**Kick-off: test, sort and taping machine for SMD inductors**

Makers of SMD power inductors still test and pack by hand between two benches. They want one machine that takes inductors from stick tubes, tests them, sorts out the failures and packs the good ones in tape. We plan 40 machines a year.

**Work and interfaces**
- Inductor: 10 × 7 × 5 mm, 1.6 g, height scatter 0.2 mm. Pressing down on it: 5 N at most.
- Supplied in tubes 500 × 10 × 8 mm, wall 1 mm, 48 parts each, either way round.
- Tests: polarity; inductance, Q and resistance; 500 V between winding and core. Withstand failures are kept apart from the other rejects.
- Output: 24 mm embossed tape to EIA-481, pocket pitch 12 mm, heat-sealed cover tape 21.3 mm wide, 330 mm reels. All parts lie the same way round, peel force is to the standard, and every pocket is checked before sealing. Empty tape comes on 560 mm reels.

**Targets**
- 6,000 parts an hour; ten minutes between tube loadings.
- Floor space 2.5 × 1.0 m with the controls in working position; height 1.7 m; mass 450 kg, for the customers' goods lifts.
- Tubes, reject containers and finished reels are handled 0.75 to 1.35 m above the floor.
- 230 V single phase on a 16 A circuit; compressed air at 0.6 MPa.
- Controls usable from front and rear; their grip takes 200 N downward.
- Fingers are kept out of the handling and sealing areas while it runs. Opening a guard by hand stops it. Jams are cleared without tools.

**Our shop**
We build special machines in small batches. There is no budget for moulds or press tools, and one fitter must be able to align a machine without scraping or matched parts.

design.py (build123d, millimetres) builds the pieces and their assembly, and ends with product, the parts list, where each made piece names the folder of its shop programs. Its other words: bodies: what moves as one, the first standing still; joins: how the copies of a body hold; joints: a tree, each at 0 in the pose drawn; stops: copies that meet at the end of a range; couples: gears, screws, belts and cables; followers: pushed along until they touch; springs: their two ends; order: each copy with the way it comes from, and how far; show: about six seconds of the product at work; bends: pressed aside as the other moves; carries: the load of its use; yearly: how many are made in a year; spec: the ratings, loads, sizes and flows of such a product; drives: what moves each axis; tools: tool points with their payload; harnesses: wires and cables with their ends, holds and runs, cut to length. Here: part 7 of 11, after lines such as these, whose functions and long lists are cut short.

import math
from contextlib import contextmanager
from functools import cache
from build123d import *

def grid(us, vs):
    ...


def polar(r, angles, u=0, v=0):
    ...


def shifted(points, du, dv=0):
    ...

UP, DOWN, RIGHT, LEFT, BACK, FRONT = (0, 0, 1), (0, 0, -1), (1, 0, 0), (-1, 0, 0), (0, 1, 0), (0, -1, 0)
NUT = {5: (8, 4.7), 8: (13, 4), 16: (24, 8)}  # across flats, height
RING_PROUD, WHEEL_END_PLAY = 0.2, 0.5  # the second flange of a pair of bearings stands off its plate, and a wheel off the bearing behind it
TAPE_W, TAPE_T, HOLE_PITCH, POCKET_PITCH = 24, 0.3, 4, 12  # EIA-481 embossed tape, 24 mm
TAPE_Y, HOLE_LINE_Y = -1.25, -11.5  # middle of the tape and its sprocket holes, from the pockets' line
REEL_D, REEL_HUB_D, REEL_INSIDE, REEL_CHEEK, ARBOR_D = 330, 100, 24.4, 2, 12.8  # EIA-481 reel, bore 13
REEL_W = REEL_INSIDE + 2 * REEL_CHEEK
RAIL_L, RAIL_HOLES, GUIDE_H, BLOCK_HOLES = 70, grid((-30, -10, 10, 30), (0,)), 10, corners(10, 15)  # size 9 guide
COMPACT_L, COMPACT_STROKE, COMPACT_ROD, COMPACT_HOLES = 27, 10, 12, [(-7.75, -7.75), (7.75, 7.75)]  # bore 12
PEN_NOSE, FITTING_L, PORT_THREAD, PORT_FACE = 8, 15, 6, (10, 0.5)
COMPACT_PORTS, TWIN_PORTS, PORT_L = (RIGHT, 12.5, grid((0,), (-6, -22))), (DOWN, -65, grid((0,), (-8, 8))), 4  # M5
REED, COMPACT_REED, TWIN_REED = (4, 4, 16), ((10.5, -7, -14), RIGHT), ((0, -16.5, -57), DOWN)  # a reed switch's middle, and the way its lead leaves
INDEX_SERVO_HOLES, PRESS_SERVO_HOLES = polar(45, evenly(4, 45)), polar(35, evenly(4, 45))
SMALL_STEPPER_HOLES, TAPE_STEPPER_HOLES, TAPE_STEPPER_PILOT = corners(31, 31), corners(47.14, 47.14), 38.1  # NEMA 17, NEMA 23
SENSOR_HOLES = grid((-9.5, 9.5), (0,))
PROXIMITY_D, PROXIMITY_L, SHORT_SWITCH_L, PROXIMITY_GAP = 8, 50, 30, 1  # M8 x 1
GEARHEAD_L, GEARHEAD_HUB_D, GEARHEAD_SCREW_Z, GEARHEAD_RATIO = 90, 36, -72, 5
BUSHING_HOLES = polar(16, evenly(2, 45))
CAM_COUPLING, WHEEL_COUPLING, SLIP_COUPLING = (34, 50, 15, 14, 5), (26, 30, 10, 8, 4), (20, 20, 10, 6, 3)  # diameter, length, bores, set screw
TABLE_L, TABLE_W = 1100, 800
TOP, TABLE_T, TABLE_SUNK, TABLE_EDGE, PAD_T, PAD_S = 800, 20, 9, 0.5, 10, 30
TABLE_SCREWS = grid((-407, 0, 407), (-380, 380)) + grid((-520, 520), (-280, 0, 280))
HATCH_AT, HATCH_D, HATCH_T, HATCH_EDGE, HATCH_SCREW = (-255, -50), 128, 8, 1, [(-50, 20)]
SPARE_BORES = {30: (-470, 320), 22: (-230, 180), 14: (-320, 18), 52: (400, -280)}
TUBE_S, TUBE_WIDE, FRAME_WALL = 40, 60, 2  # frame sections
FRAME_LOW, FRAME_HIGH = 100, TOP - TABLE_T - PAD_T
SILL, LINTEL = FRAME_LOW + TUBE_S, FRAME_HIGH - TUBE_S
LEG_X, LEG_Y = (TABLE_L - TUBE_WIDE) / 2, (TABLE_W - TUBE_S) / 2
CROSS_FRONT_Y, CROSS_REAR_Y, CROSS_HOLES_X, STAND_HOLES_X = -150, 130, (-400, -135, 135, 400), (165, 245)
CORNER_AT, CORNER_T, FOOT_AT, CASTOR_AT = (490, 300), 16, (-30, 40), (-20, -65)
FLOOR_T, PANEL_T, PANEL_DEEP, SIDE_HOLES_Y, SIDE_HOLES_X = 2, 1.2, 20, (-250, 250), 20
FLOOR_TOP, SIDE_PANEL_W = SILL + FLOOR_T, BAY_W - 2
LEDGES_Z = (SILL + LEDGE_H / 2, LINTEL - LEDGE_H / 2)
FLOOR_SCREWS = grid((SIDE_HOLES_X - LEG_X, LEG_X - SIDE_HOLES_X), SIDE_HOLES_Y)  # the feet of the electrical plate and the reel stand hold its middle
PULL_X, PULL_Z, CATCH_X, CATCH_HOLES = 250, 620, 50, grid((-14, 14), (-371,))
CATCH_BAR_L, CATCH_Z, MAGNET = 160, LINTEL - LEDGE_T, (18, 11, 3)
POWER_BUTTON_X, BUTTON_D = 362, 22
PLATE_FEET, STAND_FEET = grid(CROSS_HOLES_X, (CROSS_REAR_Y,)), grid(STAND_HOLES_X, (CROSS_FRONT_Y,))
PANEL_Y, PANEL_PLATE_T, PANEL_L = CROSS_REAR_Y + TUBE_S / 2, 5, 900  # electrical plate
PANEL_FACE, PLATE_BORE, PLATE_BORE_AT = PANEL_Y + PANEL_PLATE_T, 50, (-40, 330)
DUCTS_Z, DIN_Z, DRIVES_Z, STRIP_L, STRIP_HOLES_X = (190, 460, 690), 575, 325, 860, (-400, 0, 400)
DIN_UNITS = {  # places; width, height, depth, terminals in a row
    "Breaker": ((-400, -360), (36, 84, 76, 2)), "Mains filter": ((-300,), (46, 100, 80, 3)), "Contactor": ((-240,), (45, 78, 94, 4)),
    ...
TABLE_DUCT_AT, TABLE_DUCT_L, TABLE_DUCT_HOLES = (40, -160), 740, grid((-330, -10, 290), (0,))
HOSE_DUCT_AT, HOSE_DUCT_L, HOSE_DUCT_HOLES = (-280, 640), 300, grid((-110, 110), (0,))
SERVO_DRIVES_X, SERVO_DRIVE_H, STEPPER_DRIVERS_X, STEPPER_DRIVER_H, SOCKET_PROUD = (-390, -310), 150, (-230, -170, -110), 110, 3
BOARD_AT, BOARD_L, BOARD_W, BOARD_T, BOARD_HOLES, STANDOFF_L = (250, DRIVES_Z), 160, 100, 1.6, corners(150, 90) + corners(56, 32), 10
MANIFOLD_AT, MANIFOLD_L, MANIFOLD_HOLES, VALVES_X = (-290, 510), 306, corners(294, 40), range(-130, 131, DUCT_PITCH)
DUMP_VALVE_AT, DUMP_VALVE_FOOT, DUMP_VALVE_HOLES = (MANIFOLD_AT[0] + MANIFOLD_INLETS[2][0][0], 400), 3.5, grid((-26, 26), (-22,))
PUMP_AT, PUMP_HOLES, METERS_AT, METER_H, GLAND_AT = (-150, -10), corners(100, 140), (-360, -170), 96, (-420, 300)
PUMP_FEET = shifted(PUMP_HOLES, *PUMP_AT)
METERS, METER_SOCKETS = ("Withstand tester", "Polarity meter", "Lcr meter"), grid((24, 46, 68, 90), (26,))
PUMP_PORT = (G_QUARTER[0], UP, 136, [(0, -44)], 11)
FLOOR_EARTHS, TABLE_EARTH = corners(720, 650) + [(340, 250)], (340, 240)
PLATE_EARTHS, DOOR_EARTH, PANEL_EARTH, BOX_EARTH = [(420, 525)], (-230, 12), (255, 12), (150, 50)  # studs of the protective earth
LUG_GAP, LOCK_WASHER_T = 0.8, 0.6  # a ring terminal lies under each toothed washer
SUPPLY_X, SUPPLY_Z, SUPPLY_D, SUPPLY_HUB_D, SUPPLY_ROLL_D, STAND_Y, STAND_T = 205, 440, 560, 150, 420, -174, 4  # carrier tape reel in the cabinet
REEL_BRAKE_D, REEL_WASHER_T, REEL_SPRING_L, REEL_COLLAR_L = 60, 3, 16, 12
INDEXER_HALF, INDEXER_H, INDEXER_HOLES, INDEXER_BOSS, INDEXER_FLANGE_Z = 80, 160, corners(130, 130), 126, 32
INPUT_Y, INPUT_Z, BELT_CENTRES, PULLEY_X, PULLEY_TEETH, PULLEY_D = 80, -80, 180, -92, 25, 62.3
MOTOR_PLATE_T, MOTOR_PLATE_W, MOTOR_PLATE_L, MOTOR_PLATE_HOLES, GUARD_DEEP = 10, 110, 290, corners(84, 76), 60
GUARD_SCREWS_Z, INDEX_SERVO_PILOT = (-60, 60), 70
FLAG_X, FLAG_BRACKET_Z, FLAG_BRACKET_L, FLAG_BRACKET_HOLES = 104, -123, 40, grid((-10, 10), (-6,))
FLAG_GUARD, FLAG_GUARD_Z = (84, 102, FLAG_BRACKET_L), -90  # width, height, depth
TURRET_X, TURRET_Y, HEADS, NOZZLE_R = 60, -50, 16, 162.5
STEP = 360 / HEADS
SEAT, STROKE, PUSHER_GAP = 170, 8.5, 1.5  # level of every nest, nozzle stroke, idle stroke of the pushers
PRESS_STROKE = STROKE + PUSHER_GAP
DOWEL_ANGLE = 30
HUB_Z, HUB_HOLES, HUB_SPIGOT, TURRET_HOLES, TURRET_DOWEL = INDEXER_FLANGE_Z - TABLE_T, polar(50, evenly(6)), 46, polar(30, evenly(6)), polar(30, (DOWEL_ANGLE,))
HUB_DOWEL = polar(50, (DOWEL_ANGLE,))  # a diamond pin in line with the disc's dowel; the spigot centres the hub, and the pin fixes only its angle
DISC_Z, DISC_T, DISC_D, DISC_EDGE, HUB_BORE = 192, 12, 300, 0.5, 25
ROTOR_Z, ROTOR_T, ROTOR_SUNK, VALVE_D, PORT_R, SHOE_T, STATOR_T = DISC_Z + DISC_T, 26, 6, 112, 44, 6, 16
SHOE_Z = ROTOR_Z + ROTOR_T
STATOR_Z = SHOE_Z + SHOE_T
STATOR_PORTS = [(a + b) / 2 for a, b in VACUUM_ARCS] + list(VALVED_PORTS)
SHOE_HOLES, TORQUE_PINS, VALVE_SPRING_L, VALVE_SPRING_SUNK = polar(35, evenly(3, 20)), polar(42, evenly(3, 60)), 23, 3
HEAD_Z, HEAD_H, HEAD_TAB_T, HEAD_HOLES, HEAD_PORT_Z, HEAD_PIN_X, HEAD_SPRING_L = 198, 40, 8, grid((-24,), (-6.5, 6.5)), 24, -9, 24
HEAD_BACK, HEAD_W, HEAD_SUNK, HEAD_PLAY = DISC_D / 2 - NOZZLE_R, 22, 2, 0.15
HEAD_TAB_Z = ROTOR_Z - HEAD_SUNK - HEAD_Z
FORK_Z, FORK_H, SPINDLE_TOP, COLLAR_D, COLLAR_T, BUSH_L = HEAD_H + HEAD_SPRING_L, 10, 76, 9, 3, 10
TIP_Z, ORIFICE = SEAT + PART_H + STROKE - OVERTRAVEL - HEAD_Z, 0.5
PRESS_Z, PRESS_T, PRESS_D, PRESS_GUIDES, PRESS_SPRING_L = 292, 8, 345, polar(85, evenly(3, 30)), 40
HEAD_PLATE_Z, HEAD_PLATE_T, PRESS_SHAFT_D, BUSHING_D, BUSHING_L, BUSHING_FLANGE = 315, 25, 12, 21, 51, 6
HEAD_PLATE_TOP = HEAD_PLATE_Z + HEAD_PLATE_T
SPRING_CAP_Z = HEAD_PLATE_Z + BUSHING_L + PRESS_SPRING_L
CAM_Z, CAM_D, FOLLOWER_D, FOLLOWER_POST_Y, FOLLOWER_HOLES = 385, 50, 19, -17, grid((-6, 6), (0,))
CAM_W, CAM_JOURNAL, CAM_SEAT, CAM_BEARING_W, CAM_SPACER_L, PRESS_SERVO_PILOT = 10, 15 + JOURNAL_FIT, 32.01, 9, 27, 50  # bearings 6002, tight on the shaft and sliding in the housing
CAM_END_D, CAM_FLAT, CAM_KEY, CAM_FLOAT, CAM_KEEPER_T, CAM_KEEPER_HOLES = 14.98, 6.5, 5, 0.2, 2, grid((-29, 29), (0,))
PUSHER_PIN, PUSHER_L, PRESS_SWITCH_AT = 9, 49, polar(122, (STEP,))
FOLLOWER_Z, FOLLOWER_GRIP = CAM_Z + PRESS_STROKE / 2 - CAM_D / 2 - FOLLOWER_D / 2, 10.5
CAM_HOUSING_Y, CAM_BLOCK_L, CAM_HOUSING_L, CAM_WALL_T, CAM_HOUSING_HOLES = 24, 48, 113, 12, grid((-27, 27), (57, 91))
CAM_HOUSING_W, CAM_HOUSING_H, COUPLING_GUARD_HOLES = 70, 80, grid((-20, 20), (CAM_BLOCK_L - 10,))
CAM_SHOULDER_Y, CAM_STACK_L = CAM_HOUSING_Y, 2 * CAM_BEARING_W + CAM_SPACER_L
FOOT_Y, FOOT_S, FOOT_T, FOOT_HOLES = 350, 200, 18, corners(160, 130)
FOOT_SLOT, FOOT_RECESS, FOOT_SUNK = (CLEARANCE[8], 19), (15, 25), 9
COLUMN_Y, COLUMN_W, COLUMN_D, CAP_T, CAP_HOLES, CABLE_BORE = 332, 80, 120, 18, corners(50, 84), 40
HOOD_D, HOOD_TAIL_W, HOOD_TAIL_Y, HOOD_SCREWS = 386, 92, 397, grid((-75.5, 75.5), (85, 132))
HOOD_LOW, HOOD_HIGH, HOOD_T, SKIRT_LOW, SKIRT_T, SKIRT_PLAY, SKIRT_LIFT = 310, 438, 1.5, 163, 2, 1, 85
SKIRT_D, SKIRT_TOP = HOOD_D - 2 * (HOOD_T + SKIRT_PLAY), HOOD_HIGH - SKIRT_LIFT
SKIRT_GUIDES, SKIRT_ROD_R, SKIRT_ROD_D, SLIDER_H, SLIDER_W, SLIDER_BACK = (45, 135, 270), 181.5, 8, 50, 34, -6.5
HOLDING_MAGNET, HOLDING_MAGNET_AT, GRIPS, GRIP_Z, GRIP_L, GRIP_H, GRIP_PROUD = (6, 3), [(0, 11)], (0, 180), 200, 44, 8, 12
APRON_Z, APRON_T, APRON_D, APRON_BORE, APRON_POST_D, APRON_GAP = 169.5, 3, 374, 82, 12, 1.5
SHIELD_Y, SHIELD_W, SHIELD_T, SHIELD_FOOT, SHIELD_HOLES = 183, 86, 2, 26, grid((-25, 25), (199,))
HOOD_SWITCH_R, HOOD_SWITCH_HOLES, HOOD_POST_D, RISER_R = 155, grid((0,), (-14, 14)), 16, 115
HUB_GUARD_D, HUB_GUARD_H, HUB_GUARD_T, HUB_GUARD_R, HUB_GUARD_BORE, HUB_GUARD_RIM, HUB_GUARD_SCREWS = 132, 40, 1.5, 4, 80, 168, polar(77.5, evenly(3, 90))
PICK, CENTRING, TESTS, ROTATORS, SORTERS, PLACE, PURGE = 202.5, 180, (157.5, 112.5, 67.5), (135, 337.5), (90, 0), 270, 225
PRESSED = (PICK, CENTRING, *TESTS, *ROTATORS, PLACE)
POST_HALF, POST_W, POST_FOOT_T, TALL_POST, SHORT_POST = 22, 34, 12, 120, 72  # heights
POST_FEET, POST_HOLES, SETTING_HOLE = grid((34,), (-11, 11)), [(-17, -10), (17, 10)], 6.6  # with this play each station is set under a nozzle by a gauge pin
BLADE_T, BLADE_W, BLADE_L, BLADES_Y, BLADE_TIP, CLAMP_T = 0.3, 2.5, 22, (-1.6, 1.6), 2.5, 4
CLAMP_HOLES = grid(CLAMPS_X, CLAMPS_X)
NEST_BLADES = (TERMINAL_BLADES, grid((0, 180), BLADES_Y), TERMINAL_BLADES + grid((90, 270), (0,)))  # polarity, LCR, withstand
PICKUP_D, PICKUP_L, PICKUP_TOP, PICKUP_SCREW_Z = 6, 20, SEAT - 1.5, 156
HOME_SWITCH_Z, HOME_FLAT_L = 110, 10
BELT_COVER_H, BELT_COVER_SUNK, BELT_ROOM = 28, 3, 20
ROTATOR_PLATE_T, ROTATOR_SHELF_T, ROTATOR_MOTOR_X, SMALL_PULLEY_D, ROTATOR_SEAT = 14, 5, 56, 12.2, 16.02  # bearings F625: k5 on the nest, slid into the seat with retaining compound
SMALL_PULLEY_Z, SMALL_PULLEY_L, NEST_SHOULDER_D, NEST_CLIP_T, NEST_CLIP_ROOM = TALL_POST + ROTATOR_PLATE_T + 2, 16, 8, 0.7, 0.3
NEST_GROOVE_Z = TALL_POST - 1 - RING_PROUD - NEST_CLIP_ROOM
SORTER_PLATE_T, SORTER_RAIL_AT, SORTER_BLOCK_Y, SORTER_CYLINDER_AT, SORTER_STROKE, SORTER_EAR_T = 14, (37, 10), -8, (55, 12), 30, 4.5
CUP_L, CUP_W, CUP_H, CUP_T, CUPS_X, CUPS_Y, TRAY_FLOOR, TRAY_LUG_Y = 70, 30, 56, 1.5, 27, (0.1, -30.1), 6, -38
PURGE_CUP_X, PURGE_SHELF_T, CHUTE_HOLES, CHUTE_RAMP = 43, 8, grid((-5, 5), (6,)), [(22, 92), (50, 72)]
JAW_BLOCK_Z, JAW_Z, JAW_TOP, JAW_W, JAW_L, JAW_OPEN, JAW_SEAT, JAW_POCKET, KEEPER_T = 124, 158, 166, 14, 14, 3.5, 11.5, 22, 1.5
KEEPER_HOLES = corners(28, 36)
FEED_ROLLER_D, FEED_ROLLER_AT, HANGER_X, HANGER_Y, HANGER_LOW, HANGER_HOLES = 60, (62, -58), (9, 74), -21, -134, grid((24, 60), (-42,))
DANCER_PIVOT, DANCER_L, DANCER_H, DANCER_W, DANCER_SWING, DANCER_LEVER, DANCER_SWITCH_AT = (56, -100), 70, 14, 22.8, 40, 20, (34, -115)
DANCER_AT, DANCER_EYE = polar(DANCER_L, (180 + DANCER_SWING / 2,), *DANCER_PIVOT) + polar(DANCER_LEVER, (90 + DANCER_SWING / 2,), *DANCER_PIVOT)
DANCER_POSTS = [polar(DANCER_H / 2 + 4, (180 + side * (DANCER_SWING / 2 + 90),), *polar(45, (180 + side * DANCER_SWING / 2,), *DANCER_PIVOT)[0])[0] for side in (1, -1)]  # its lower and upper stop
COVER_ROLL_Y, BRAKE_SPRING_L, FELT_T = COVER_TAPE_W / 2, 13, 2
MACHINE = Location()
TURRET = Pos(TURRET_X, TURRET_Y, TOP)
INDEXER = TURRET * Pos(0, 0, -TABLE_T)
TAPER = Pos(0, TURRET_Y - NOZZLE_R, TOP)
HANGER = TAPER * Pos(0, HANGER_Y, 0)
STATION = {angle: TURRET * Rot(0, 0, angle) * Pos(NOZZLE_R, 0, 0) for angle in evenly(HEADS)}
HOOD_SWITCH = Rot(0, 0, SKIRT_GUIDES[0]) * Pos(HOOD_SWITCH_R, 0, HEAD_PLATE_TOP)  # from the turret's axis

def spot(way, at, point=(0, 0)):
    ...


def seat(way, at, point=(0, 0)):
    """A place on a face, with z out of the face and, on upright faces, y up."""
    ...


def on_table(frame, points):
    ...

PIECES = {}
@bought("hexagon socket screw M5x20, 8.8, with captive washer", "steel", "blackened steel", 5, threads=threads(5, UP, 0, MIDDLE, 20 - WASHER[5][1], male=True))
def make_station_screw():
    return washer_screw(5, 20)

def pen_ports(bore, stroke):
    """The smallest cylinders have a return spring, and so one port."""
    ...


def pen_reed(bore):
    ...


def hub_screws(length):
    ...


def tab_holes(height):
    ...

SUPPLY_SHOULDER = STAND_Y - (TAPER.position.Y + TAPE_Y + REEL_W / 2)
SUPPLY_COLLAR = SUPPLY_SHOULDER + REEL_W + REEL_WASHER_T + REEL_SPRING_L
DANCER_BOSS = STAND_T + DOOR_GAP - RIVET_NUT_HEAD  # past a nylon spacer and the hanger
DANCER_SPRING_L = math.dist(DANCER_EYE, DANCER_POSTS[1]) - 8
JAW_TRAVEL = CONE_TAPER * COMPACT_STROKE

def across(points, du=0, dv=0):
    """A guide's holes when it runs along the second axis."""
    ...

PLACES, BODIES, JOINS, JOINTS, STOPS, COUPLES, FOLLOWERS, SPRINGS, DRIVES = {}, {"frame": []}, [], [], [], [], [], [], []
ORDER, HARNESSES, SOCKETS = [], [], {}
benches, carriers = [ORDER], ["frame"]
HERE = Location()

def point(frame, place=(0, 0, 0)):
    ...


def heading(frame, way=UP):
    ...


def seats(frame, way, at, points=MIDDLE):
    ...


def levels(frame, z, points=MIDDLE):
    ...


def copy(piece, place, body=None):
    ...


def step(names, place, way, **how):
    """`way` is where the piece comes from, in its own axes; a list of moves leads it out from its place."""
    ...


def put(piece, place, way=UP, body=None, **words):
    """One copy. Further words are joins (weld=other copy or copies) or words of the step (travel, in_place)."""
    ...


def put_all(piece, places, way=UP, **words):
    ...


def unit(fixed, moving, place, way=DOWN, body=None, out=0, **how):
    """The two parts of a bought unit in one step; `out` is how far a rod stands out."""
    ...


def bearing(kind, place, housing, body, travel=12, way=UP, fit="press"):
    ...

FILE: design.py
def fasten(m, length, places, kind="Screw", singly=False, travel=0, way=UP):
    piece = f"{kind} M{m}x{length}"
    PIECES[piece] = {"bought": {"Screw": "ISO4762", "Button screw": "ISO7380", "Set screw": "ISO4026"}[kind] + f" M{m}x{length}"}
    names = [copy(piece, place) for place in places]
    for batch in [[name] for name in names] if singly else [names]:
        step(batch, places[0], way, travel=travel or length + 2)
    return names


def screws(m, length, *face, **how):
    return fasten(m, length, seats(*face), **how)


def button_screws(m, length, *face, **how):
    return fasten(m, length, seats(*face), "Button screw", **how)


def set_screw(m, length, frame, way, tip, at, **how):
    return fasten(m, length, seats(frame, way, tip + sum(way) * length, [at]), "Set screw", **how)[0]


def tighten(place, size, hubs=(0, 1), tips=None, **how):
    """The set screws of a coupling; `tips` are the radii of a flat or key that they bear on."""
    _, length, *shafts, m = size
    for k in hubs:
        set_screw(m, {3: 5, 4: 6, 5: 8}[m], place, BACK, tips[k] if tips else shafts[k] / 2, hub_screws(length)[k], **how)


@contextmanager
def aside(name, place=HERE, way=UP, **how):
    """What is put within is built on the bench first, and goes in as one."""
    benches.append([])
    yield
    steps = benches.pop()
    benches[-1].append({"group": name, "steps": steps})
    step([f"@{name}"], place, way, **how)


@contextmanager
def moving(body):
    carriers.append(body)
    yield
    carriers.pop()


def joint(kind, body, place, way=UP, limits=None, on="frame", stops=(), **more):
    """A joint has the name of the body that it moves; `stops` are the pairs that meet at its limits."""
    JOINTS.append({"name": body, "type": kind, "on": on, "moves": body, "at": point(place), "axis": heading(place, way), **({"range": list(limits)} if limits else {}), **more})
    STOPS.extend({"joint": body, "at": end, "between": pair} for end, pair in zip(limits or (), stops) if pair)


def drive(body, by, rated, peak, speed):
    DRIVES.append({"joint": body, "by": by, "rated": rated, "peak": peak, "speed": speed, "brake": False})


def air_axis(body, cylinder, place, limits, newtons, speed, ports, reed=None, lands=None):
    """A cylinder's slide and its fittings; it gives `newtons` at 0.5 MPa, and its peak at 0.7. `lands` is a pair that meets before its stroke ends."""
    joint("slide", body, place, UP, limits, stops=(cylinder, lands or cylinder))
    drive(body, cylinder, newtons, round(1.4 * newtons), speed)
    for letter, port in zip("AB", seats(place, *ports)):
        fitting(f"{body} {letter}", port)
    if reed:
        middle, way = reed
        switch = put("Reed switch", place * Pos(*middle), RIGHT if middle[0] else FRONT, clamp=cylinder[0], travel=8)
        SOCKETS[body] = socket(switch, "lead", placed(switch) * Pos(*[w * size / 2 for w, size in zip(way, REED)]), way, BACK, pitch=1)


def spring(piece, place, length, lower, upper, way=UP, **words):
    name = put(piece, place, way, lower, **words)
    SPRINGS.append({"copy": name, "from": [lower, point(place)], "to": [upper, point(place, (0, 0, length))]})
    return name


def hook_spring(piece, y, post, eye, length, body, way=RIGHT):
    """A tension spring of the taper, in the plane y, midway between a fixed post and an eye that moves."""
    post, eye = (Vector(spot(BACK, y, end)) for end in (post, eye))
    along = (eye - post).normalized()
    spring(piece, TAPER * Plane((post + eye - length * along) / 2, x_dir=FRONT, z_dir=along).location, length, "frame", body, way)


def guide(place, offset, body, way=RIGHT):
    """A size 9 rail is screwed down, and its block run on from the end."""
    put("Guide rail", place, travel=10)
    screws(3, 8, place, UP, 3, RAIL_HOLES)
    return put("Guide block", place * Pos(offset, 0, 0), way, body, travel=52 - way[0] * offset)


def placed(name):
    piece, number = name.rsplit("-", 1)
    return PLACES[piece][int(number) - 1]


def socket(on, by, place, out=UP, row=RIGHT, **more):
    """Where a lead or hose ends."""
    return {"on": on, "by": by, "at": point(place), "out": heading(place, out), "row": heading(place, row), **more}


def fitting(label, place, body=None):
    name = put("Fitting", place, body=body, travel=8)
    SOCKETS[label] = socket(name, "fitting", place * Pos(0, 0, FITTING_L), drawn=name)


def mouth(label):
    return point(placed(SOCKETS[label]["on"]), (0, 0, FITTING_L - 1))


def proximity_switch(label, face, wall, piece="Proximity switch", length=PROXIMITY_L):
    """It looks along -z from `face`, and is locked against a wall so far behind that."""
    name = put(piece, face, travel=wall + 2)
    put("Fine nut", face * Pos(0, 0, wall), travel=length - wall + 2)
    SOCKETS[label] = socket(name, "lead", face * Pos(0, 0, length), pitch=1.2)


def earth_stud(label, place, sheet, t):
    """Pressed in from outside, flush; its nut holds a ring terminal on the bare sheet, and the wire leaves along x."""
    stud = put("Earth stud", place, DOWN, press=sheet, travel=14)
    put("Earth nut", place * Pos(0, 0, t + LUG_GAP), travel=12)
    SOCKETS[f"{label} earth"] = socket(stud, "ring M5", place * Pos(0, 0, t), RIGHT, UP)


def flush_nuts(wall, way, at, points):
    put_all("Flush nut", seats(MACHINE, way, at, points), crimp=wall, travel=15)


def flipped(place):
    return place * Rot(180, 0, 0)


def half_turned(place):
    return place * Rot(0, 0, 180)


SIDES = (MACHINE, half_turned(MACHINE))


def fit_frame():
    low, high = FRAME_LOW + TUBE_S / 2, FRAME_HIGH - TUBE_S / 2
    cross = [Pos(0, CROSS_FRONT_Y, low), Pos(0, CROSS_REAR_Y, low), Pos(0, CROSS_REAR_Y, high) * Rot(-90, 0, 0)]
    legs, sides = {}, {}

    def end_frame(x):
        legs[x, -LEG_Y] = put("Leg", Pos(x, -LEG_Y, FRAME_LOW))
        sides[x] = [put("Side rail", place, way, weld=legs[x, -LEG_Y]) for place, way in ((Pos(x, 0, low), BACK), (flipped(Pos(x, 0, high)), FRONT))]
        legs[x, LEG_Y] = put("Leg", Pos(x, LEG_Y, FRAME_LOW), BACK, weld=sides[x])

    end_frame(-LEG_X)
    rails = {y: [put(piece, side * Pos(0, -LEG_Y, z), FRONT, weld=legs[-LEG_X, y]) for piece, z in (("Sill rail", low), (top, high))]
             for side, y, top in zip(SIDES, (-LEG_Y, LEG_Y), ("Front rail", "Rear rail"))}
    cross = [put("Cross rail", place, RIGHT, weld=sides[-LEG_X][k // 2]) for k, place in enumerate(cross)]
    with aside("right end frame", way=RIGHT):
        end_frame(LEG_X)
    JOINS.extend([rail, legs[LEG_X, y], "weld"] for y in rails for rail in rails[y])
    JOINS.extend([rail, sides[LEG_X][k // 2], "weld"] for k, rail in enumerate(cross))
    for x, y in TABLE_SCREWS:
        put("Table pad", Pos(x, y, FRAME_HIGH), weld=(rails.get(y) or sides[x])[1])
    for way, x in ((LEFT, -LEG_X), (RIGHT, LEG_X)):
        for rail, z in zip(sides[x], LEDGES_Z):
            put("Panel ledge", seat(way, way[0] * (TABLE_L / 2 - PANEL_T), (0, z)), weld=rail)
    for side, y in zip(SIDES, rails):
        put("Catch bar", side * seat(DOWN, CATCH_Z, (0, CATCH_HOLES[0][1])), weld=rails[y][1])
    for turn in (HERE, Rot(180, 0, 0), Rot(0, 180, 0), Rot(0, 0, 180)):
        corner = Pos(0, 0, FRAME_LOW - CORNER_T / 2) * turn * Pos(*CORNER_AT)
        x, y = (math.copysign(size, c) for size, c in zip((LEG_X, LEG_Y), point(corner)))
        put("Corner plate", corner, tuple(heading(turn, DOWN)), weld=[legs[x, y], sides[x][0], rails[y][0]], travel=20)
        foot, castor = on_table(corner, [FOOT_AT, CASTOR_AT])
        with aside(f"foot {len(PLACES['Corner plate'])}", way=DOWN, travel=45):
            put("Levelling foot", Pos(*foot, 0))
            put("Foot nut", Pos(*foot, FRAME_LOW - CORNER_T - NUT[16][1]))
        castor = Pos(*castor, FRAME_LOW - CORNER_T)
        step([copy("Castor fork", castor), copy("Castor wheel", castor * Pos(-20, 0, -55))], HERE, DOWN, travel=15)
    for x, y in FLOOR_SCREWS + PLATE_FEET + STAND_FEET:
        flush_nuts(sides[math.copysign(LEG_X, x)][0] if y in SIDE_HOLES_Y else cross[y == CROSS_REAR_Y], UP, SILL, [(x, y)])
    flush_nuts(cross[2], BACK, PANEL_Y, grid(CROSS_HOLES_X, (high,)))
    floor = put("Floor", Pos(0, 0, SILL), [(0, 0, 30), (-TABLE_L, 0, 0)])
    flush_nuts(floor, UP, FLOOR_TOP, PUMP_FEET)
    for k, place in enumerate(levels(MACHINE, SILL, FLOOR_EARTHS), 1):
        earth_stud(f"floor {k}", half_turned(place) if place.position.X < 0 else place, floor, FLOOR_T)
    button_screws(5, 16, MACHINE, UP, FLOOR_TOP, FLOOR_SCREWS, travel=40)


def fit_electrics():
    plate = put("Electrical plate", Pos(0, PANEL_FACE, FLOOR_TOP), [(0, 45, 0), (0, 0, 700)])
    for place in seats(MACHINE, BACK, PANEL_Y, PLATE_EARTHS):
        earth_stud("plate", place * Rot(0, 0, -90), plate, PANEL_PLATE_T)
    button_screws(5, 16, MACHINE, UP, FLOOR_TOP + PANEL_PLATE_T, PLATE_FEET, travel=40)
    button_screws(5, 16, MACHINE, BACK, PANEL_FACE, grid(CROSS_HOLES_X, (LINTEL + TUBE_S / 2,)))
    put_all("Duct", seats(MACHINE, BACK, PANEL_FACE, grid((0,), DUCTS_Z)))
    button_screws(4, 8, MACHINE, BACK, PANEL_FACE + 2, grid(STRIP_HOLES_X, DUCTS_Z))
    hose_duct = seat(FRONT, PANEL_Y, HOSE_DUCT_AT)
    put("Hose duct", hose_duct)
    button_screws(4, 8, hose_duct, UP, 2, HOSE_DUCT_HOLES, travel=90)
    put("Grommet", seat(BACK, PANEL_Y, PLATE_BORE_AT), snap=plate, travel=12)
    rail = put("Din rail", seat(BACK, PANEL_FACE, (0, DIN_Z)))
    button_screws(4, 8, MACHINE, BACK, PANEL_FACE + 1, grid(STRIP_HOLES_X, (DIN_Z,)))
    for piece, (xs, _) in DIN_UNITS.items():
        put_all(piece, seats(MACHINE, BACK, PANEL_FACE, grid(xs, (DIN_Z,))), snap=rail)
    for piece, xs, height in (("Servo drive", SERVO_DRIVES_X, SERVO_DRIVE_H), ("Stepper driver", STEPPER_DRIVERS_X, STEPPER_DRIVER_H)):
        for place in seats(MACHINE, BACK, PANEL_FACE, grid(xs, (DRIVES_Z,))):
            put(piece, place)
            button_screws(4, 8, place, UP, 3, tab_holes(height))
    board = seat(BACK, PANEL_Y + STANDOFF_L, BOARD_AT)
    put_all("Standoff", levels(board, -STANDOFF_L, BOARD_HOLES), DOWN, press=plate, travel=12)
    put("Interface board", board)
    screws(3, 8, board, UP, BOARD_T, BOARD_HOLES)
    manifold = seat(FRONT, PANEL_Y, MANIFOLD_AT)
    put("Valve manifold", manifold)
    screws(4, 25, manifold, UP, 20, MANIFOLD_HOLES)
    dump_valve = seat(FRONT, PANEL_Y, DUMP_VALVE_AT)
    put("Dump valve", dump_valve)
    button_screws(4, 8, dump_valve, UP, DUMP_VALVE_FOOT, DUMP_VALVE_HOLES)
    put("Vacuum pump", Pos(*PUMP_AT, FLOOR_TOP))
    button_screws(5, 16, MACHINE, UP, FLOOR_TOP + 4, PUMP_FEET)
    put_all("Vacuum filter", seats(Pos(*PUMP_AT, FLOOR_TOP), *PUMP_PORT[1:4]))
    under = "Floor-1"
    for k, meter in enumerate(METERS):
        under = put(meter, Pos(*METERS_AT, FLOOR_TOP + k * METER_H), rests=under)
    put("Gland", seat(DOWN, SILL, GLAND_AT), travel=12)
    put("Gland nut", Pos(*GLAND_AT, FLOOR_TOP), travel=12)
    put("Push button", seat(FRONT, -TABLE_W / 2, (POWER_BUTTON_X, LINTEL + TUBE_S / 2)), snap="Front rail-1")


def fit_reel_stand():
    put("Reel stand", Pos(SUPPLY_X, STAND_Y, FLOOR_TOP))
    screws(5, 16, MACHINE, UP, FLOOR_TOP + STAND_T, STAND_FEET, travel=40)
    arbor = seat(FRONT, STAND_Y, (SUPPLY_X, SUPPLY_Z))
    flange = put("Supply arbor", arbor)
    screws(8, 16, arbor, DOWN, -STAND_T)
    put("Reel felt", arbor * Pos(0, 0, SUPPLY_SHOULDER - FELT_T), glue=flange, travel=70)


def fit_supply_reel():
    arbor = placed("Supply arbor-1")
    with aside("supply reel", arbor), moving("supply reel"):
        spool = put("Supply reel", arbor * Pos(0, 0, SUPPLY_SHOULDER))
        put("Carrier roll", arbor * Pos(0, 0, SUPPLY_SHOULDER + (REEL_W - TAPE_W) / 2), linked=spool, in_place="wound")
    put("Reel washer", arbor * Pos(0, 0, SUPPLY_SHOULDER + REEL_W))
    collar = arbor * Pos(0, 0, SUPPLY_COLLAR)
    put("Reel spring", collar * Pos(0, 0, -REEL_SPRING_L))
    put("Reel collar", collar)
    set_screw(5, 8, collar, RIGHT, ARBOR_D / 2, (0, 6))
    joint("hinge", "supply reel", arbor, holds_by=["Reel felt-1", spool])


def fit_dancer():
    """Its switch tells the end of the carrier tape: the arm then stays on its lower stop while the sprocket steps."""
    axle, pivot = HANGER * seat(BACK, 0, FEED_ROLLER_AT), HANGER * seat(FRONT, -STAND_T, DANCER_PIVOT)
    lever = HANGER * Pos(*spot(BACK, -DANCER_BOSS, DANCER_PIVOT)) * Rot(0, -DANCER_SWING / 2, 0)
    swinging = lever * seat(BACK, DANCER_BOSS, (-DANCER_L, 0))
    with aside("dancer", way=[(0, 0, -70), (0, -260, 0)]):
        put("Roller hanger", HANGER)
        put("Feed roller", axle, body="feed roller")
        put("Roller axle", axle)
        put("Axle nut", axle * seat(DOWN, -STAND_T))
        posts = put_all("Spring post", seats(HANGER, FRONT, -STAND_T, DANCER_POSTS))
        proximity_switch("carrier end", HANGER * seat(BACK, PROXIMITY_GAP - DANCER_BOSS, DANCER_SWITCH_AT), DANCER_BOSS - PROXIMITY_GAP, "Dancer switch", SHORT_SWITCH_L)
        put("Door washer", pivot)
        with aside("dancer arm", way=FRONT), moving("dancer"):
            arm = put("Dancer arm", lever)
            put_all("Head bush", [lever * seat(FRONT, 0), lever * seat(BACK, -DANCER_W)], DOWN, press=arm)
            put("Spring eye", lever * seat(UP, DANCER_LEVER - 6, (0, 4 - DANCER_W)))
        put("Link pivot", pivot)
        put("Axle nut", pivot * seat(DOWN, -STAND_T))
        put("Feed roller", swinging, body="dancer roller")
        put("Roller axle", swinging, body="dancer")
        hook_spring("Dancer spring", HANGER_Y - DANCER_BOSS + 4 - DANCER_W, DANCER_POSTS[1], DANCER_EYE, DANCER_SPRING_L, "dancer")
    screws(5, 12, HANGER, DOWN, -TABLE_T - STAND_T, HANGER_HOLES, travel=130)
    joint("hinge", "feed roller", axle)
    joint("hinge", "dancer", pivot, DOWN, (0, DANCER_SWING), stops=[[arm, post] for post in posts])
    joint("hinge", "dancer roller", swinging, on="dancer")


def thread_tapes():
    """Roll, tail and the length in the track are one tape."""
    put("Carrier tail", TAPER * seat(FRONT, TAPE_Y), in_place="threaded")
    put("Cover tape", TAPER * seat(FRONT, 0), in_place="threaded")


def fit_index_drive():
    put("Table seal", Pos(0, 0, FRAME_HIGH), glue=["Front rail-1", "Rear rail-1", "Side rail-2", "Side rail-4"])
    with aside("table"):
        table = put("Table", Pos(0, 0, TOP))
        for piece, place in zip(("Corner plug", "Middle plug", "Small plug", "Large plug"), levels(MACHINE, TOP - TABLE_T, SPARE_BORES.values())):
            put(piece, place, DOWN, press=table)
    screws(8, 20, MACHINE, UP, TOP - TABLE_SUNK, TABLE_SCREWS)
    put("Hatch", Pos(*HATCH_AT, TOP))
    button_screws(6, 16, MACHINE, UP, TOP - 4, shifted(HATCH_SCREW, *HATCH_AT))
    shaft, motor = seats(INDEXER, LEFT, -INDEXER_HALF, grid((INPUT_Y,), (INPUT_Z, INPUT_Z - BELT_CENTRES)))
    plate, out = shaft * Pos(0, -BELT_CENTRES / 2, 0), Pos(0, 0, -PULLEY_X - INDEXER_HALF)
    with aside("index drive", way=[(0, 0, -100), (0, -600, 0)]):
        indexer = [copy("Indexer case", INDEXER), copy("Indexer flange", INDEXER, "turret"), copy("Indexer input", shaft * Pos(0, 0, -INDEXER_HALF), "index input")]
        step(indexer, HERE, UP)
        put("Motor plate", plate)
        put_all("Motor plate screw", levels(shaft, MOTOR_PLATE_T, MOTOR_PLATE_HOLES), travel=27)
        gearhead = [copy("Gearhead case", motor), copy("Gearhead input", motor, "index motor"), copy("Gearhead output", motor, "index pulley")]
        step(gearhead, motor, DOWN)
        screws(6, 20, motor, UP, MOTOR_PLATE_T, INDEX_SERVO_HOLES)
        servo = unit("Index servo", "Index servo shaft", motor * Pos(0, 0, -GEARHEAD_L), body="index motor")
        screws(6, 16, motor, DOWN, -GEARHEAD_L - 8, INDEX_SERVO_HOLES)
        with moving("index motor"):
            set_screw(5, 8, motor, RIGHT, 19 / 2, (0, GEARHEAD_SCREW_Z), travel=35)
        pulleys = []
        for piece, place, body, bore in (("Servo pulley", motor, "index pulley", 19), ("Indexer pulley", shaft, "index input", 25)):
            with moving(body):
                pulleys.append(put(piece, place * out))
                set_screw(6, 10, place * out, RIGHT, bore / 2, (0, 5))
        index_belt = put("Index belt", motor * out * Pos(0, 0, 12.5) * Rot(0, 0, 90), in_place="wound")  # endless, it slides on with the second pulley
        put("Belt guard", flipped(plate * Pos(0, 0, GUARD_DEEP)), DOWN)
        for way in (LEFT, RIGHT):
            button_screws(4, 8, plate, way, way[0] * (MOTOR_PLATE_W / 2 + PANEL_T), grid(GUARD_SCREWS_Z, (MOTOR_PLATE_T / 2,)))
        flag = INDEXER * seat(RIGHT, FLAG_X, (INPUT_Y, INPUT_Z))
        with moving("index input"):
            put("Dwell flag", flag)
            set_screw(5, 8, flag, RIGHT, 12.5, (0, 8))
        bracket, sensor = (INDEXER * Pos(x, INPUT_Y, FLAG_BRACKET_Z) for x in (INDEXER_HALF, FLAG_X))
        with aside("dwell sensor", way=DOWN, travel=15):
            put("Flag bracket", bracket)
            put("Slot sensor", sensor)
            screws(3, 8, sensor, UP, 3, SENSOR_HOLES)
        put("Flag guard", INDEXER * seat(LEFT, INDEXER_HALF + FLAG_BRACKET_L + PANEL_T, (INPUT_Y, FLAG_GUARD_Z)), DOWN)
        screws(5, 50, bracket, RIGHT, FLAG_BRACKET_L + PANEL_T, FLAG_BRACKET_HOLES)
    screws(8, 25, TURRET, UP, -TABLE_SUNK, INDEXER_HOLES)
    table_duct, earth = seats(MACHINE, DOWN, TOP - TABLE_T, [TABLE_DUCT_AT, TABLE_EARTH])
    put("Table duct", table_duct)
    button_screws(4, 8, table_duct, UP, 2, TABLE_DUCT_HOLES, travel=90)
    put("Lock washer", earth * Pos(0, 0, LUG_GAP), travel=90)
    SOCKETS["table earth"] = socket(*button_screws(5, 10, earth, UP, LUG_GAP + LOCK_WASHER_T, travel=90), "ring M5", earth, BACK, UP)
    joint("hinge", "turret", TURRET, DOWN)
    joint("hinge", "index input", shaft)
    joint("hinge", "index pulley", motor)
    joint("hinge", "index motor", motor)
    # The cam moves the turret one step in half a turn, and locks it for the other half; the ratio is the mean
    COUPLES.append({"follows": "index input", "drive": "turret", "ratio": HEADS, "between": [indexer[2], indexer[1]], "unit": True})
    COUPLES.append({"follows": "index pulley", "drive": "index input", "between": pulleys, "belt": index_belt})
    COUPLES.append({"follows": "index motor", "drive": "index pulley", "ratio": GEARHEAD_RATIO, "between": gearhead[1:], "unit": True})
    # The gearbox gives 11.4 N m, and the drive allows one and a half times that; less 4 N m of drag, through the cam's least ratio of 4.5. A step takes 0.15 s, at 1000 rpm, and 7.4 N m
    drive("turret", servo, 33, 59, 264)


def fit_head(number, angle):
    body, head = f"nozzle {number}", STATION[angle] * Pos(0, 0, HEAD_Z)
    with aside(f"head {number}", travel=30):
        housing = put("Head body", head)
        lower = put("Head bush", head, DOWN, press=housing)
        put("Head bush", head * Pos(0, 0, HEAD_H - BUSH_L), press=housing)
        put("Head pin", head * Pos(HEAD_PIN_X, 0, FORK_Z - STROKE - 12), press=housing)
        spindle = put("Spindle", head, DOWN, body)
        put("Nozzle tip", head * Pos(0, 0, TIP_Z), DOWN, body, press=spindle)
        spring("Head spring", head * Pos(0, 0, HEAD_H), HEAD_SPRING_L, "turret", body)
        with moving(body):
            fork = put("Head fork", head * Pos(0, 0, FORK_Z))
            set_screw(3, 5, head, RIGHT, 2.5, (0, FORK_Z + FORK_H / 2))
    screws(4, 16, head, UP, HEAD_TAB_Z + HEAD_TAB_T, HEAD_HOLES)
    ports = [head * seat(LEFT, HEAD_BACK, (0, HEAD_PORT_Z)), head * seat(RIGHT, VALVE_D / 2 - 0.5 - NOZZLE_R, (0, HEAD_PORT_Z))]
    for side, port in zip(("head", "rotor"), ports):
        fitting(f"{side} {number}", port)
    joint("slide", body, head, DOWN, (0, STROKE), "turret", ([spindle, lower], [fork, housing]))


def fit_turret():
    with moving("turret"):
        put("Diamond pin", TURRET * Pos(*HUB_DOWEL[0], HUB_Z) * Rot(0, 0, DOWEL_ANGLE), press="Indexer flange-1")
        hub = put("Turret hub", TURRET * Pos(0, 0, HUB_Z))
        screws(8, 25, TURRET, UP, HUB_Z + 14, HUB_HOLES)
        with moving("frame"):
            put("Hub guard", TURRET, travel=220)
            put_all("Apron post", levels(TURRET, HUB_GUARD_T, HUB_GUARD_SCREWS))
            put("Apron", TURRET * Pos(0, 0, APRON_Z))
            button_screws(4, 10, TURRET, UP, APRON_Z + APRON_T, HUB_GUARD_SCREWS)
            fit_shutter_blade()
        put_all("Turret dowel", levels(TURRET, DISC_Z - 10, TURRET_DOWEL), press=hub)
        put("Turret disc", TURRET * Pos(0, 0, DISC_Z))
        put("Valve rotor", TURRET * Pos(0, 0, ROTOR_Z))
        screws(5, 40, TURRET, UP, SHOE_Z - ROTOR_SUNK, TURRET_HOLES)
        for k in range(HEADS):  # head 1 stands over the pick point, and the others follow clockwise
            fit_head(k + 1, (PICK - k * STEP) % 360)
    with aside("distributor"):
        stator = put("Valve stator", TURRET * Pos(0, 0, STATOR_Z))
        put("Valve bush", TURRET * Pos(0, 0, STATOR_Z), DOWN, press=stator)
        put("Valve shoe", TURRET * Pos(0, 0, SHOE_Z), DOWN)
        screws(3, 8, TURRET, DOWN, SHOE_Z + 4, SHOE_HOLES)
        for k, angle in enumerate(STATOR_PORTS, 1):
            fitting(f"stator {k}", TURRET * Rot(0, 0, angle) * seat(RIGHT, VALVE_D / 2 - 0.5, (0, STATOR_Z + STATOR_T / 2)))
    put_all("Valve spring", levels(TURRET, STATOR_Z + STATOR_T - VALVE_SPRING_SUNK, TORQUE_PINS))


def fit_press():
    with aside("column"):
        foot = put("Column foot", TURRET * Pos(0, FOOT_Y, 0))
        column = put("Column", TURRET * Pos(0, COLUMN_Y, FOOT_T), weld=foot)
        put("Column cap", TURRET * Pos(0, COLUMN_Y, HEAD_PLATE_Z), weld=column)
    screws(8, 25, TURRET, UP, FOOT_T - FOOT_SUNK, shifted(FOOT_HOLES, 0, FOOT_Y))
    cam, plate_top = TURRET * Pos(0, 0, CAM_Z), PRESS_Z + PRESS_T
    follower = TURRET * seat(BACK, FOLLOWER_POST_Y + 10, (0, FOLLOWER_Z))
    with aside("press"):
        put("Head plate", TURRET * Pos(0, 0, HEAD_PLATE_Z))
        for place in levels(TURRET, HEAD_PLATE_Z, PRESS_GUIDES):
            put("Ball bushing", place, DOWN)
            screws(4, 16, place, DOWN, -BUSHING_FLANGE, BUSHING_HOLES)
        put_all("Torque pin", levels(TURRET, STATOR_Z + STATOR_T, TORQUE_PINS), DOWN)
        screws(5, 25, TURRET, UP, HEAD_PLATE_TOP - 9, TORQUE_PINS)
        put_all("Hood post", levels(TURRET, HEAD_PLATE_TOP, HOOD_SCREWS))
        screws(5, 25, TURRET, DOWN, HEAD_PLATE_Z + 9, HOOD_SCREWS)
        switch = TURRET * HOOD_SWITCH
        put("Hood switch", switch)
        screws(4, 12, switch, UP, 4, HOOD_SWITCH_HOLES)
        put("Rear shield", TURRET * Pos(0, 0, HEAD_PLATE_Z), DOWN)
        button_screws(4, 10, TURRET, DOWN, HEAD_PLATE_Z - SHIELD_T, SHIELD_HOLES)
        with aside("press plate", way=DOWN), moving("press"):
            put("Press plate", TURRET * Pos(0, 0, PRESS_Z))
            put_all("Press shaft", levels(TURRET, plate_top, PRESS_GUIDES))
            screws(6, 20, TURRET, DOWN, PRESS_Z, PRESS_GUIDES)
            put("Follower post", TURRET * Pos(0, FOLLOWER_POST_Y, plate_top))
            screws(5, 16, TURRET, DOWN, PRESS_Z, shifted(FOLLOWER_HOLES, 0, FOLLOWER_POST_Y))
            _, roller = unit("Follower stud", "Follower roller", follower, UP)
            put("Lock nut", follower * seat(DOWN, -FOLLOWER_GRIP), travel=20)
            pushers = put_all("Pusher", levels(TURRET, HEAD_Z + SPINDLE_TOP + PUSHER_GAP, polar(NOZZLE_R, PRESSED)))
            put_all("Pusher nut", levels(TURRET, plate_top, polar(NOZZLE_R, PRESSED)))
        for place in levels(TURRET, HEAD_PLATE_Z + BUSHING_L, PRESS_GUIDES):
            spring("Press spring", place, PRESS_SPRING_L, "frame", "press")
        with moving("press"):
            put_all("Spring cap", levels(TURRET, SPRING_CAP_Z, PRESS_GUIDES))
            screws(6, 16, TURRET, UP, SPRING_CAP_Z + 5, PRESS_GUIDES)
        with aside("cam housing"):
            put("Cam housing", TURRET * Pos(0, CAM_HOUSING_Y, HEAD_PLATE_TOP))
            shoulder, keeper = cam * seat(BACK, CAM_SHOULDER_Y), cam * seat(FRONT, CAM_SHOULDER_Y)
            with aside("camshaft", way=FRONT, travel=80):  # each bearing is pressed on by its inner ring
                camshaft = put("Camshaft", cam, body="press cam")
                rings = [unit("Cam bearing outer", "Cam bearing inner", shoulder, UP, "press cam", travel=75)]
                put("Cam spacer", shoulder * Pos(0, 0, CAM_BEARING_W), body="press cam", travel=65)
                rings.append(unit("Cam bearing outer", "Cam bearing inner", shoulder * Pos(0, 0, CAM_BEARING_W + CAM_SPACER_L), UP, "press cam"))
                JOINS.extend([inner, camshaft, "press"] for _, inner in rings)
                put("Coupling spacer", shoulder * Pos(0, 0, CAM_STACK_L), body="press cam")
            put("Bearing keeper", keeper, BACK)
            button_screws(4, 10, keeper, UP, CAM_KEEPER_T, CAM_KEEPER_HOLES)
            clutch, motor = cam * seat(BACK, CAM_HOUSING_Y + CAM_BLOCK_L), cam * seat(FRONT, CAM_HOUSING_Y + CAM_HOUSING_L)
            put("Cam coupling", clutch, body="press cam")
            servo = unit("Press servo", "Press servo shaft", motor, body="press cam")
            screws(5, 16, motor, DOWN, -8, PRESS_SERVO_HOLES)
            with moving("press cam"):
                tighten(clutch, CAM_COUPLING, tips=(CAM_FLAT, (CAM_COUPLING[3] + CAM_KEY - 1) / 2))
        screws(6, 25, TURRET, UP, HEAD_PLATE_TOP + CAM_WALL_T, shifted(CAM_HOUSING_HOLES, 0, CAM_HOUSING_Y))
        # It lets go of the press plate before the pushers meet the spindles, and the turret steps only while it is on
        proximity_switch("press up", *levels(TURRET, plate_top + PROXIMITY_GAP, PRESS_SWITCH_AT), HEAD_PLATE_TOP - plate_top - PROXIMITY_GAP)
    screws(8, 30, TURRET, UP, HEAD_PLATE_TOP - 9, shifted(CAP_HOLES, 0, COLUMN_Y))
    joint("hinge", "press cam", cam, BACK)
    joint("slide", "press", TURRET * Pos(*PRESS_GUIDES[0], HEAD_PLATE_Z), DOWN, (0, PRESS_STROKE))
    drive("press cam", servo, 1.27, 3.8, 3600)
    FOLLOWERS.append({"joint": "press", "between": [roller, camshaft], "toward": -1})
    FOLLOWERS.extend({"joint": f"nozzle {k}", "between": [f"Spindle-{k}", *pushers], "toward": -1} for k in range(1, HEADS + 1))

def fit_hood():
    guard = placed("Cam housing-1") * Pos(0, 0, CAM_HOUSING_H + PANEL_T)
    put("Coupling guard", guard * Rot(0, 180, 0), DOWN, travel=CAM_HOUSING_H)
    button_screws(4, 8, guard, UP, 0, COUPLING_GUARD_HOLES)
    with aside("hood"):
        top = put("Hood top", TURRET * Pos(0, 0, HOOD_HIGH))
        band = put("Hood band", TURRET * Pos(0, 0, HOOD_LOW), DOWN, weld=top)
        side = TURRET * Pos(0, HOOD_TAIL_Y, (HOOD_LOW + HOOD_HIGH) / 2)
        first = put("Hood side", side, DOWN, weld=[top, band])
        put("Hood side", side * Rot(0, 180, 0), weld=[top, band, first])
        guides = [TURRET * Rot(0, 0, angle) * Pos(SKIRT_ROD_R, 0, SKIRT_TOP - SLIDER_H) for angle in SKIRT_GUIDES]
        rods = put_all("Skirt rod", guides, DOWN, weld=top)
        with aside("skirt", way=DOWN), moving("skirt"):
            skirt = put("Hood skirt", TURRET * Pos(0, 0, SKIRT_LOW))
            sliders = put_all("Skirt slider", guides, LEFT, glue=skirt)
            put_all("Skirt grip", [TURRET * Rot(0, 0, angle) * Pos(SKIRT_D / 2, 0, GRIP_Z) for angle in GRIPS], RIGHT, glue=skirt)
            put("Interlock magnet", guides[0] * seat(LEFT, SLIDER_BACK, (0, SLIDER_H - MAGNET[1] / 2)), glue=sliders[0])
            for place, slider in zip(guides, sliders):
                put_all("Holding magnet", levels(place, SLIDER_H - HOLDING_MAGNET[1], HOLDING_MAGNET_AT), glue=slider)
        clips = [put("Skirt clip", place * Pos(0, 0, -0.7), LEFT, snap=rod, travel=12) for place, rod in zip(guides, rods)]
    joint("slide", "skirt", guides[0], UP, (0, SKIRT_LIFT), stops=([sliders[0], clips[0]], [sliders[0], top]), holds_by="hand")  # it rests on the clips, or hangs on its magnets
    button_screws(4, 8, TURRET, UP, HOOD_HIGH + HOOD_T, HOOD_SCREWS)


def compact_cylinder(place, body, out=0, stroke=COMPACT_STROKE, lands=None):
    cylinder = unit("Compact cylinder", "Compact rod", place, body=body, out=out, travel=COMPACT_ROD + out + 10)
    screws(3, 30, place, DOWN, 3.5 - COMPACT_L, COMPACT_HOLES)
    air_axis(body, cylinder, place, (-out, stroke - out), 42, 150, COMPACT_PORTS, COMPACT_REED, lands)


def fit_cup(place, tray_name, way=UP):
    with aside(f"cup {len(PLACES.get('Cup floor', [])) + 1}", place, way):
        floor = put("Cup floor", place, rests=tray_name)
        put("Cup wall", place * Pos(0, 0, CUP_T), weld=floor)


def fit_centring(station):
    put("Centring stand", station)
    cylinder = station * Pos(0, 0, JAW_BLOCK_Z) * Rot(0, 0, 90)
    compact_cylinder(cylinder, "centring cone", COMPACT_STROKE)
    cone = put("Centring cone", cylinder * Pos(0, 0, COMPACT_ROD + COMPACT_STROKE), body="centring cone")
    for k, side in enumerate((station, half_turned(station)), 1):
        body, place = f"jaw {k}", side * Pos(0, JAW_OPEN, JAW_Z)
        with aside(body):
            jaw = put("Centring jaw", place, body=body)
            spring("Jaw spring", side * seat(FRONT, JAW_POCKET, (0, JAW_Z + 4)), JAW_POCKET - JAW_SEAT, "frame", body, DOWN)
        joint("slide", body, place, FRONT, (0, JAW_TRAVEL))
        FOLLOWERS.append({"joint": body, "between": [jaw, cone], "toward": 1})
    put("Jaw keeper", station * Pos(0, 0, JAW_TOP))
    button_screws(3, 8, station, UP, JAW_TOP + KEEPER_T, KEEPER_HOLES)


def fit_test_nest(station, number):
    """1, polarity: a current through the winding, and a coil under the part. 2, LCR: a drive and a sense blade on each terminal.
    3, withstand: both terminals at 500 V against two blades on the core; each pair checks its own contact."""
    put("Tall post", station)
    put("Test block", station * Pos(0, 0, TALL_POST))
    screws(4, 30, station, UP, TALL_POST + 22, POST_HOLES)
    if number == 1:
        put("Pickup coil", station * seat(DOWN, PICKUP_TOP), DOWN)
        set_screw(4, 10, station, BACK, PICKUP_D / 2 - 0.05, (0, PICKUP_SCREW_Z), travel=22)
    for k, (side, y) in enumerate(NEST_BLADES[number - 1]):
        place = station * Rot(0, 0, side) * Pos(BLADE_TIP, y, SEAT - BLADE_T / 2)
        blade = put("Contact blade", *((flipped(place), DOWN) if y < 0 else (place,)))
        way, at = {90: (BACK, BLADE_W / 2), 270: (FRONT, -BLADE_W / 2)}.get(side, (DOWN, -BLADE_T / 2))  # beside a sorter's cup the lead leaves inward
        SOCKETS[f"blade {number} {k}"] = socket(blade, "solder", place * seat(way, at, (BLADE_L - 1, 0)), after=f"Blade clamp-{number}")
    put("Blade clamp", station * Pos(0, 0, SEAT))
    button_screws(3, 12, station, UP, SEAT + CLAMP_T, CLAMP_HOLES)


def fit_rotator(station, number):
    body, rotor, top = f"rotator {number}", f"rotator motor {number}", TALL_POST + ROTATOR_PLATE_T
    motor = station * Pos(ROTATOR_MOTOR_X, 0, top - ROTATOR_SHELF_T)
    put("Tall post", station)
    with aside(f"rotator drive {number}"):
        plate = put("Rotator plate", station * Pos(0, 0, TALL_POST))
        upper, lower = station * seat(UP, top), station * seat(DOWN, TALL_POST - RING_PROUD)
        driver, driven = levels(station, SMALL_PULLEY_Z, [(ROTATOR_MOTOR_X, 0), (0, 0)])
        with aside(f"rotary nest {number}"):  # the nest stands on the anvil with its head, and each bearing is pushed on by its inner ring; the outer rings slide
            with moving(body):
                nest = put("Rotary nest", station * Pos(0, 0, SEAT))
                nest_pulley = put("Small pulley", driven, DOWN)
                set_screw(3, 5, driven, RIGHT, 2.5, (0, 3.5))
                put("Small washer", station * Pos(0, 0, top + 1), DOWN)
            rings = [bearing("Small", upper, plate, body, 35, DOWN, "glue")]
        put("Nest spacer", upper, DOWN, body)
        rings.append(bearing("Small", lower, plate, body, 25, fit="glue"))
        JOINS.extend([nest, inner, "press"] for inner in rings)
        put("Small clip", station * Pos(0, 0, NEST_GROOVE_Z - NEST_CLIP_T), LEFT, body, snap=nest)
        stepper = unit("Small stepper", "Small stepper shaft", motor, body=rotor)
        with moving(rotor):
            pulleys = [put("Small pulley", driver), nest_pulley]
            set_screw(3, 5, driver, RIGHT, 2.5, (0, 3.5))
        small_belt = put("Small belt", driven * Pos(0, 0, 8), in_place="wound")  # endless, it slides on with the motor's pulley
    screws(4, 16, station, UP, top - 5, POST_HOLES)
    put("Rotator cover", station * Pos(0, 0, top))
    screws(3, 35, motor, UP, ROTATOR_SHELF_T + BELT_COVER_H - BELT_COVER_SUNK, SMALL_STEPPER_HOLES)  # tightened while the motor is drawn outward
    proximity_switch(f"home {number}", station * seat(LEFT, -2.5 - PROXIMITY_GAP / 2, (0, HOME_SWITCH_Z)), POST_HALF - 2.5 - PROXIMITY_GAP / 2)
    joint("hinge", body, station)
    joint("hinge", rotor, motor)
    COUPLES.append({"follows": rotor, "drive": body, "between": pulleys, "belt": small_belt})
    drive(body, stepper, 0.3, 0.4, 2400)


def fit_sorter(station, number):
    body, top = f"sorter {number}", SHORT_POST + SORTER_PLATE_T
    put("Short post", station)
    put("Sorter plate", station * Pos(0, 0, SHORT_POST))
    screws(4, 16, station, UP, top - 5, POST_HOLES)
    guide(station * Pos(*SORTER_RAIL_AT, top) * Rot(0, 0, 90), SORTER_BLOCK_Y - SORTER_RAIL_AT[1], body)
    axis = (SORTER_CYLINDER_AT[0], top - SORTER_PLATE_T / 2)
    nose = station * seat(FRONT, SORTER_CYLINDER_AT[1], axis)
    air_axis(body, unit("Sorter cylinder", "Sorter rod", nose, body=body, out=SORTER_STROKE), nose, (-SORTER_STROKE, 0), 33, 300, pen_ports(10, SORTER_STROKE), pen_reed(10))
    put("Fine nut", nose * Pos(0, 0, SORTER_EAR_T))
    with moving(body):
        put("Sorter nut", station * seat(BACK, TRAY_LUG_Y, axis), DOWN, travel=20)
        carrier = put("Sorter tray", station * Pos(0, 0, top + GUIDE_H), FRONT)  # the rod is turned into its lug
        screws(3, 5, station, UP, top + GUIDE_H + TRAY_FLOOR - 3.5, across(BLOCK_HOLES, SORTER_RAIL_AT[0], SORTER_BLOCK_Y))
        for place in levels(station, top + GUIDE_H + TRAY_FLOOR, grid((CUPS_X,), CUPS_Y)):
            fit_cup(place, carrier)


def fit_purge(station):
    put("Short post", station)
    shelf = put("Purge shelf", station * Pos(0, 0, SHORT_POST))
    screws(4, 12, station, UP, SHORT_POST + PURGE_SHELF_T - 4.5, POST_HOLES)
    chute = station * Pos(-POST_HALF - 10, 0, SHORT_POST)
    put("Purge chute", chute)
    screws(3, 12, chute, LEFT, -6, CHUTE_HOLES)
    fit_cup(station * Pos(PURGE_CUP_X, 0, SHORT_POST + PURGE_SHELF_T), shelf, [(0, 0, 4.5), (CUP_L, 0, 0)])
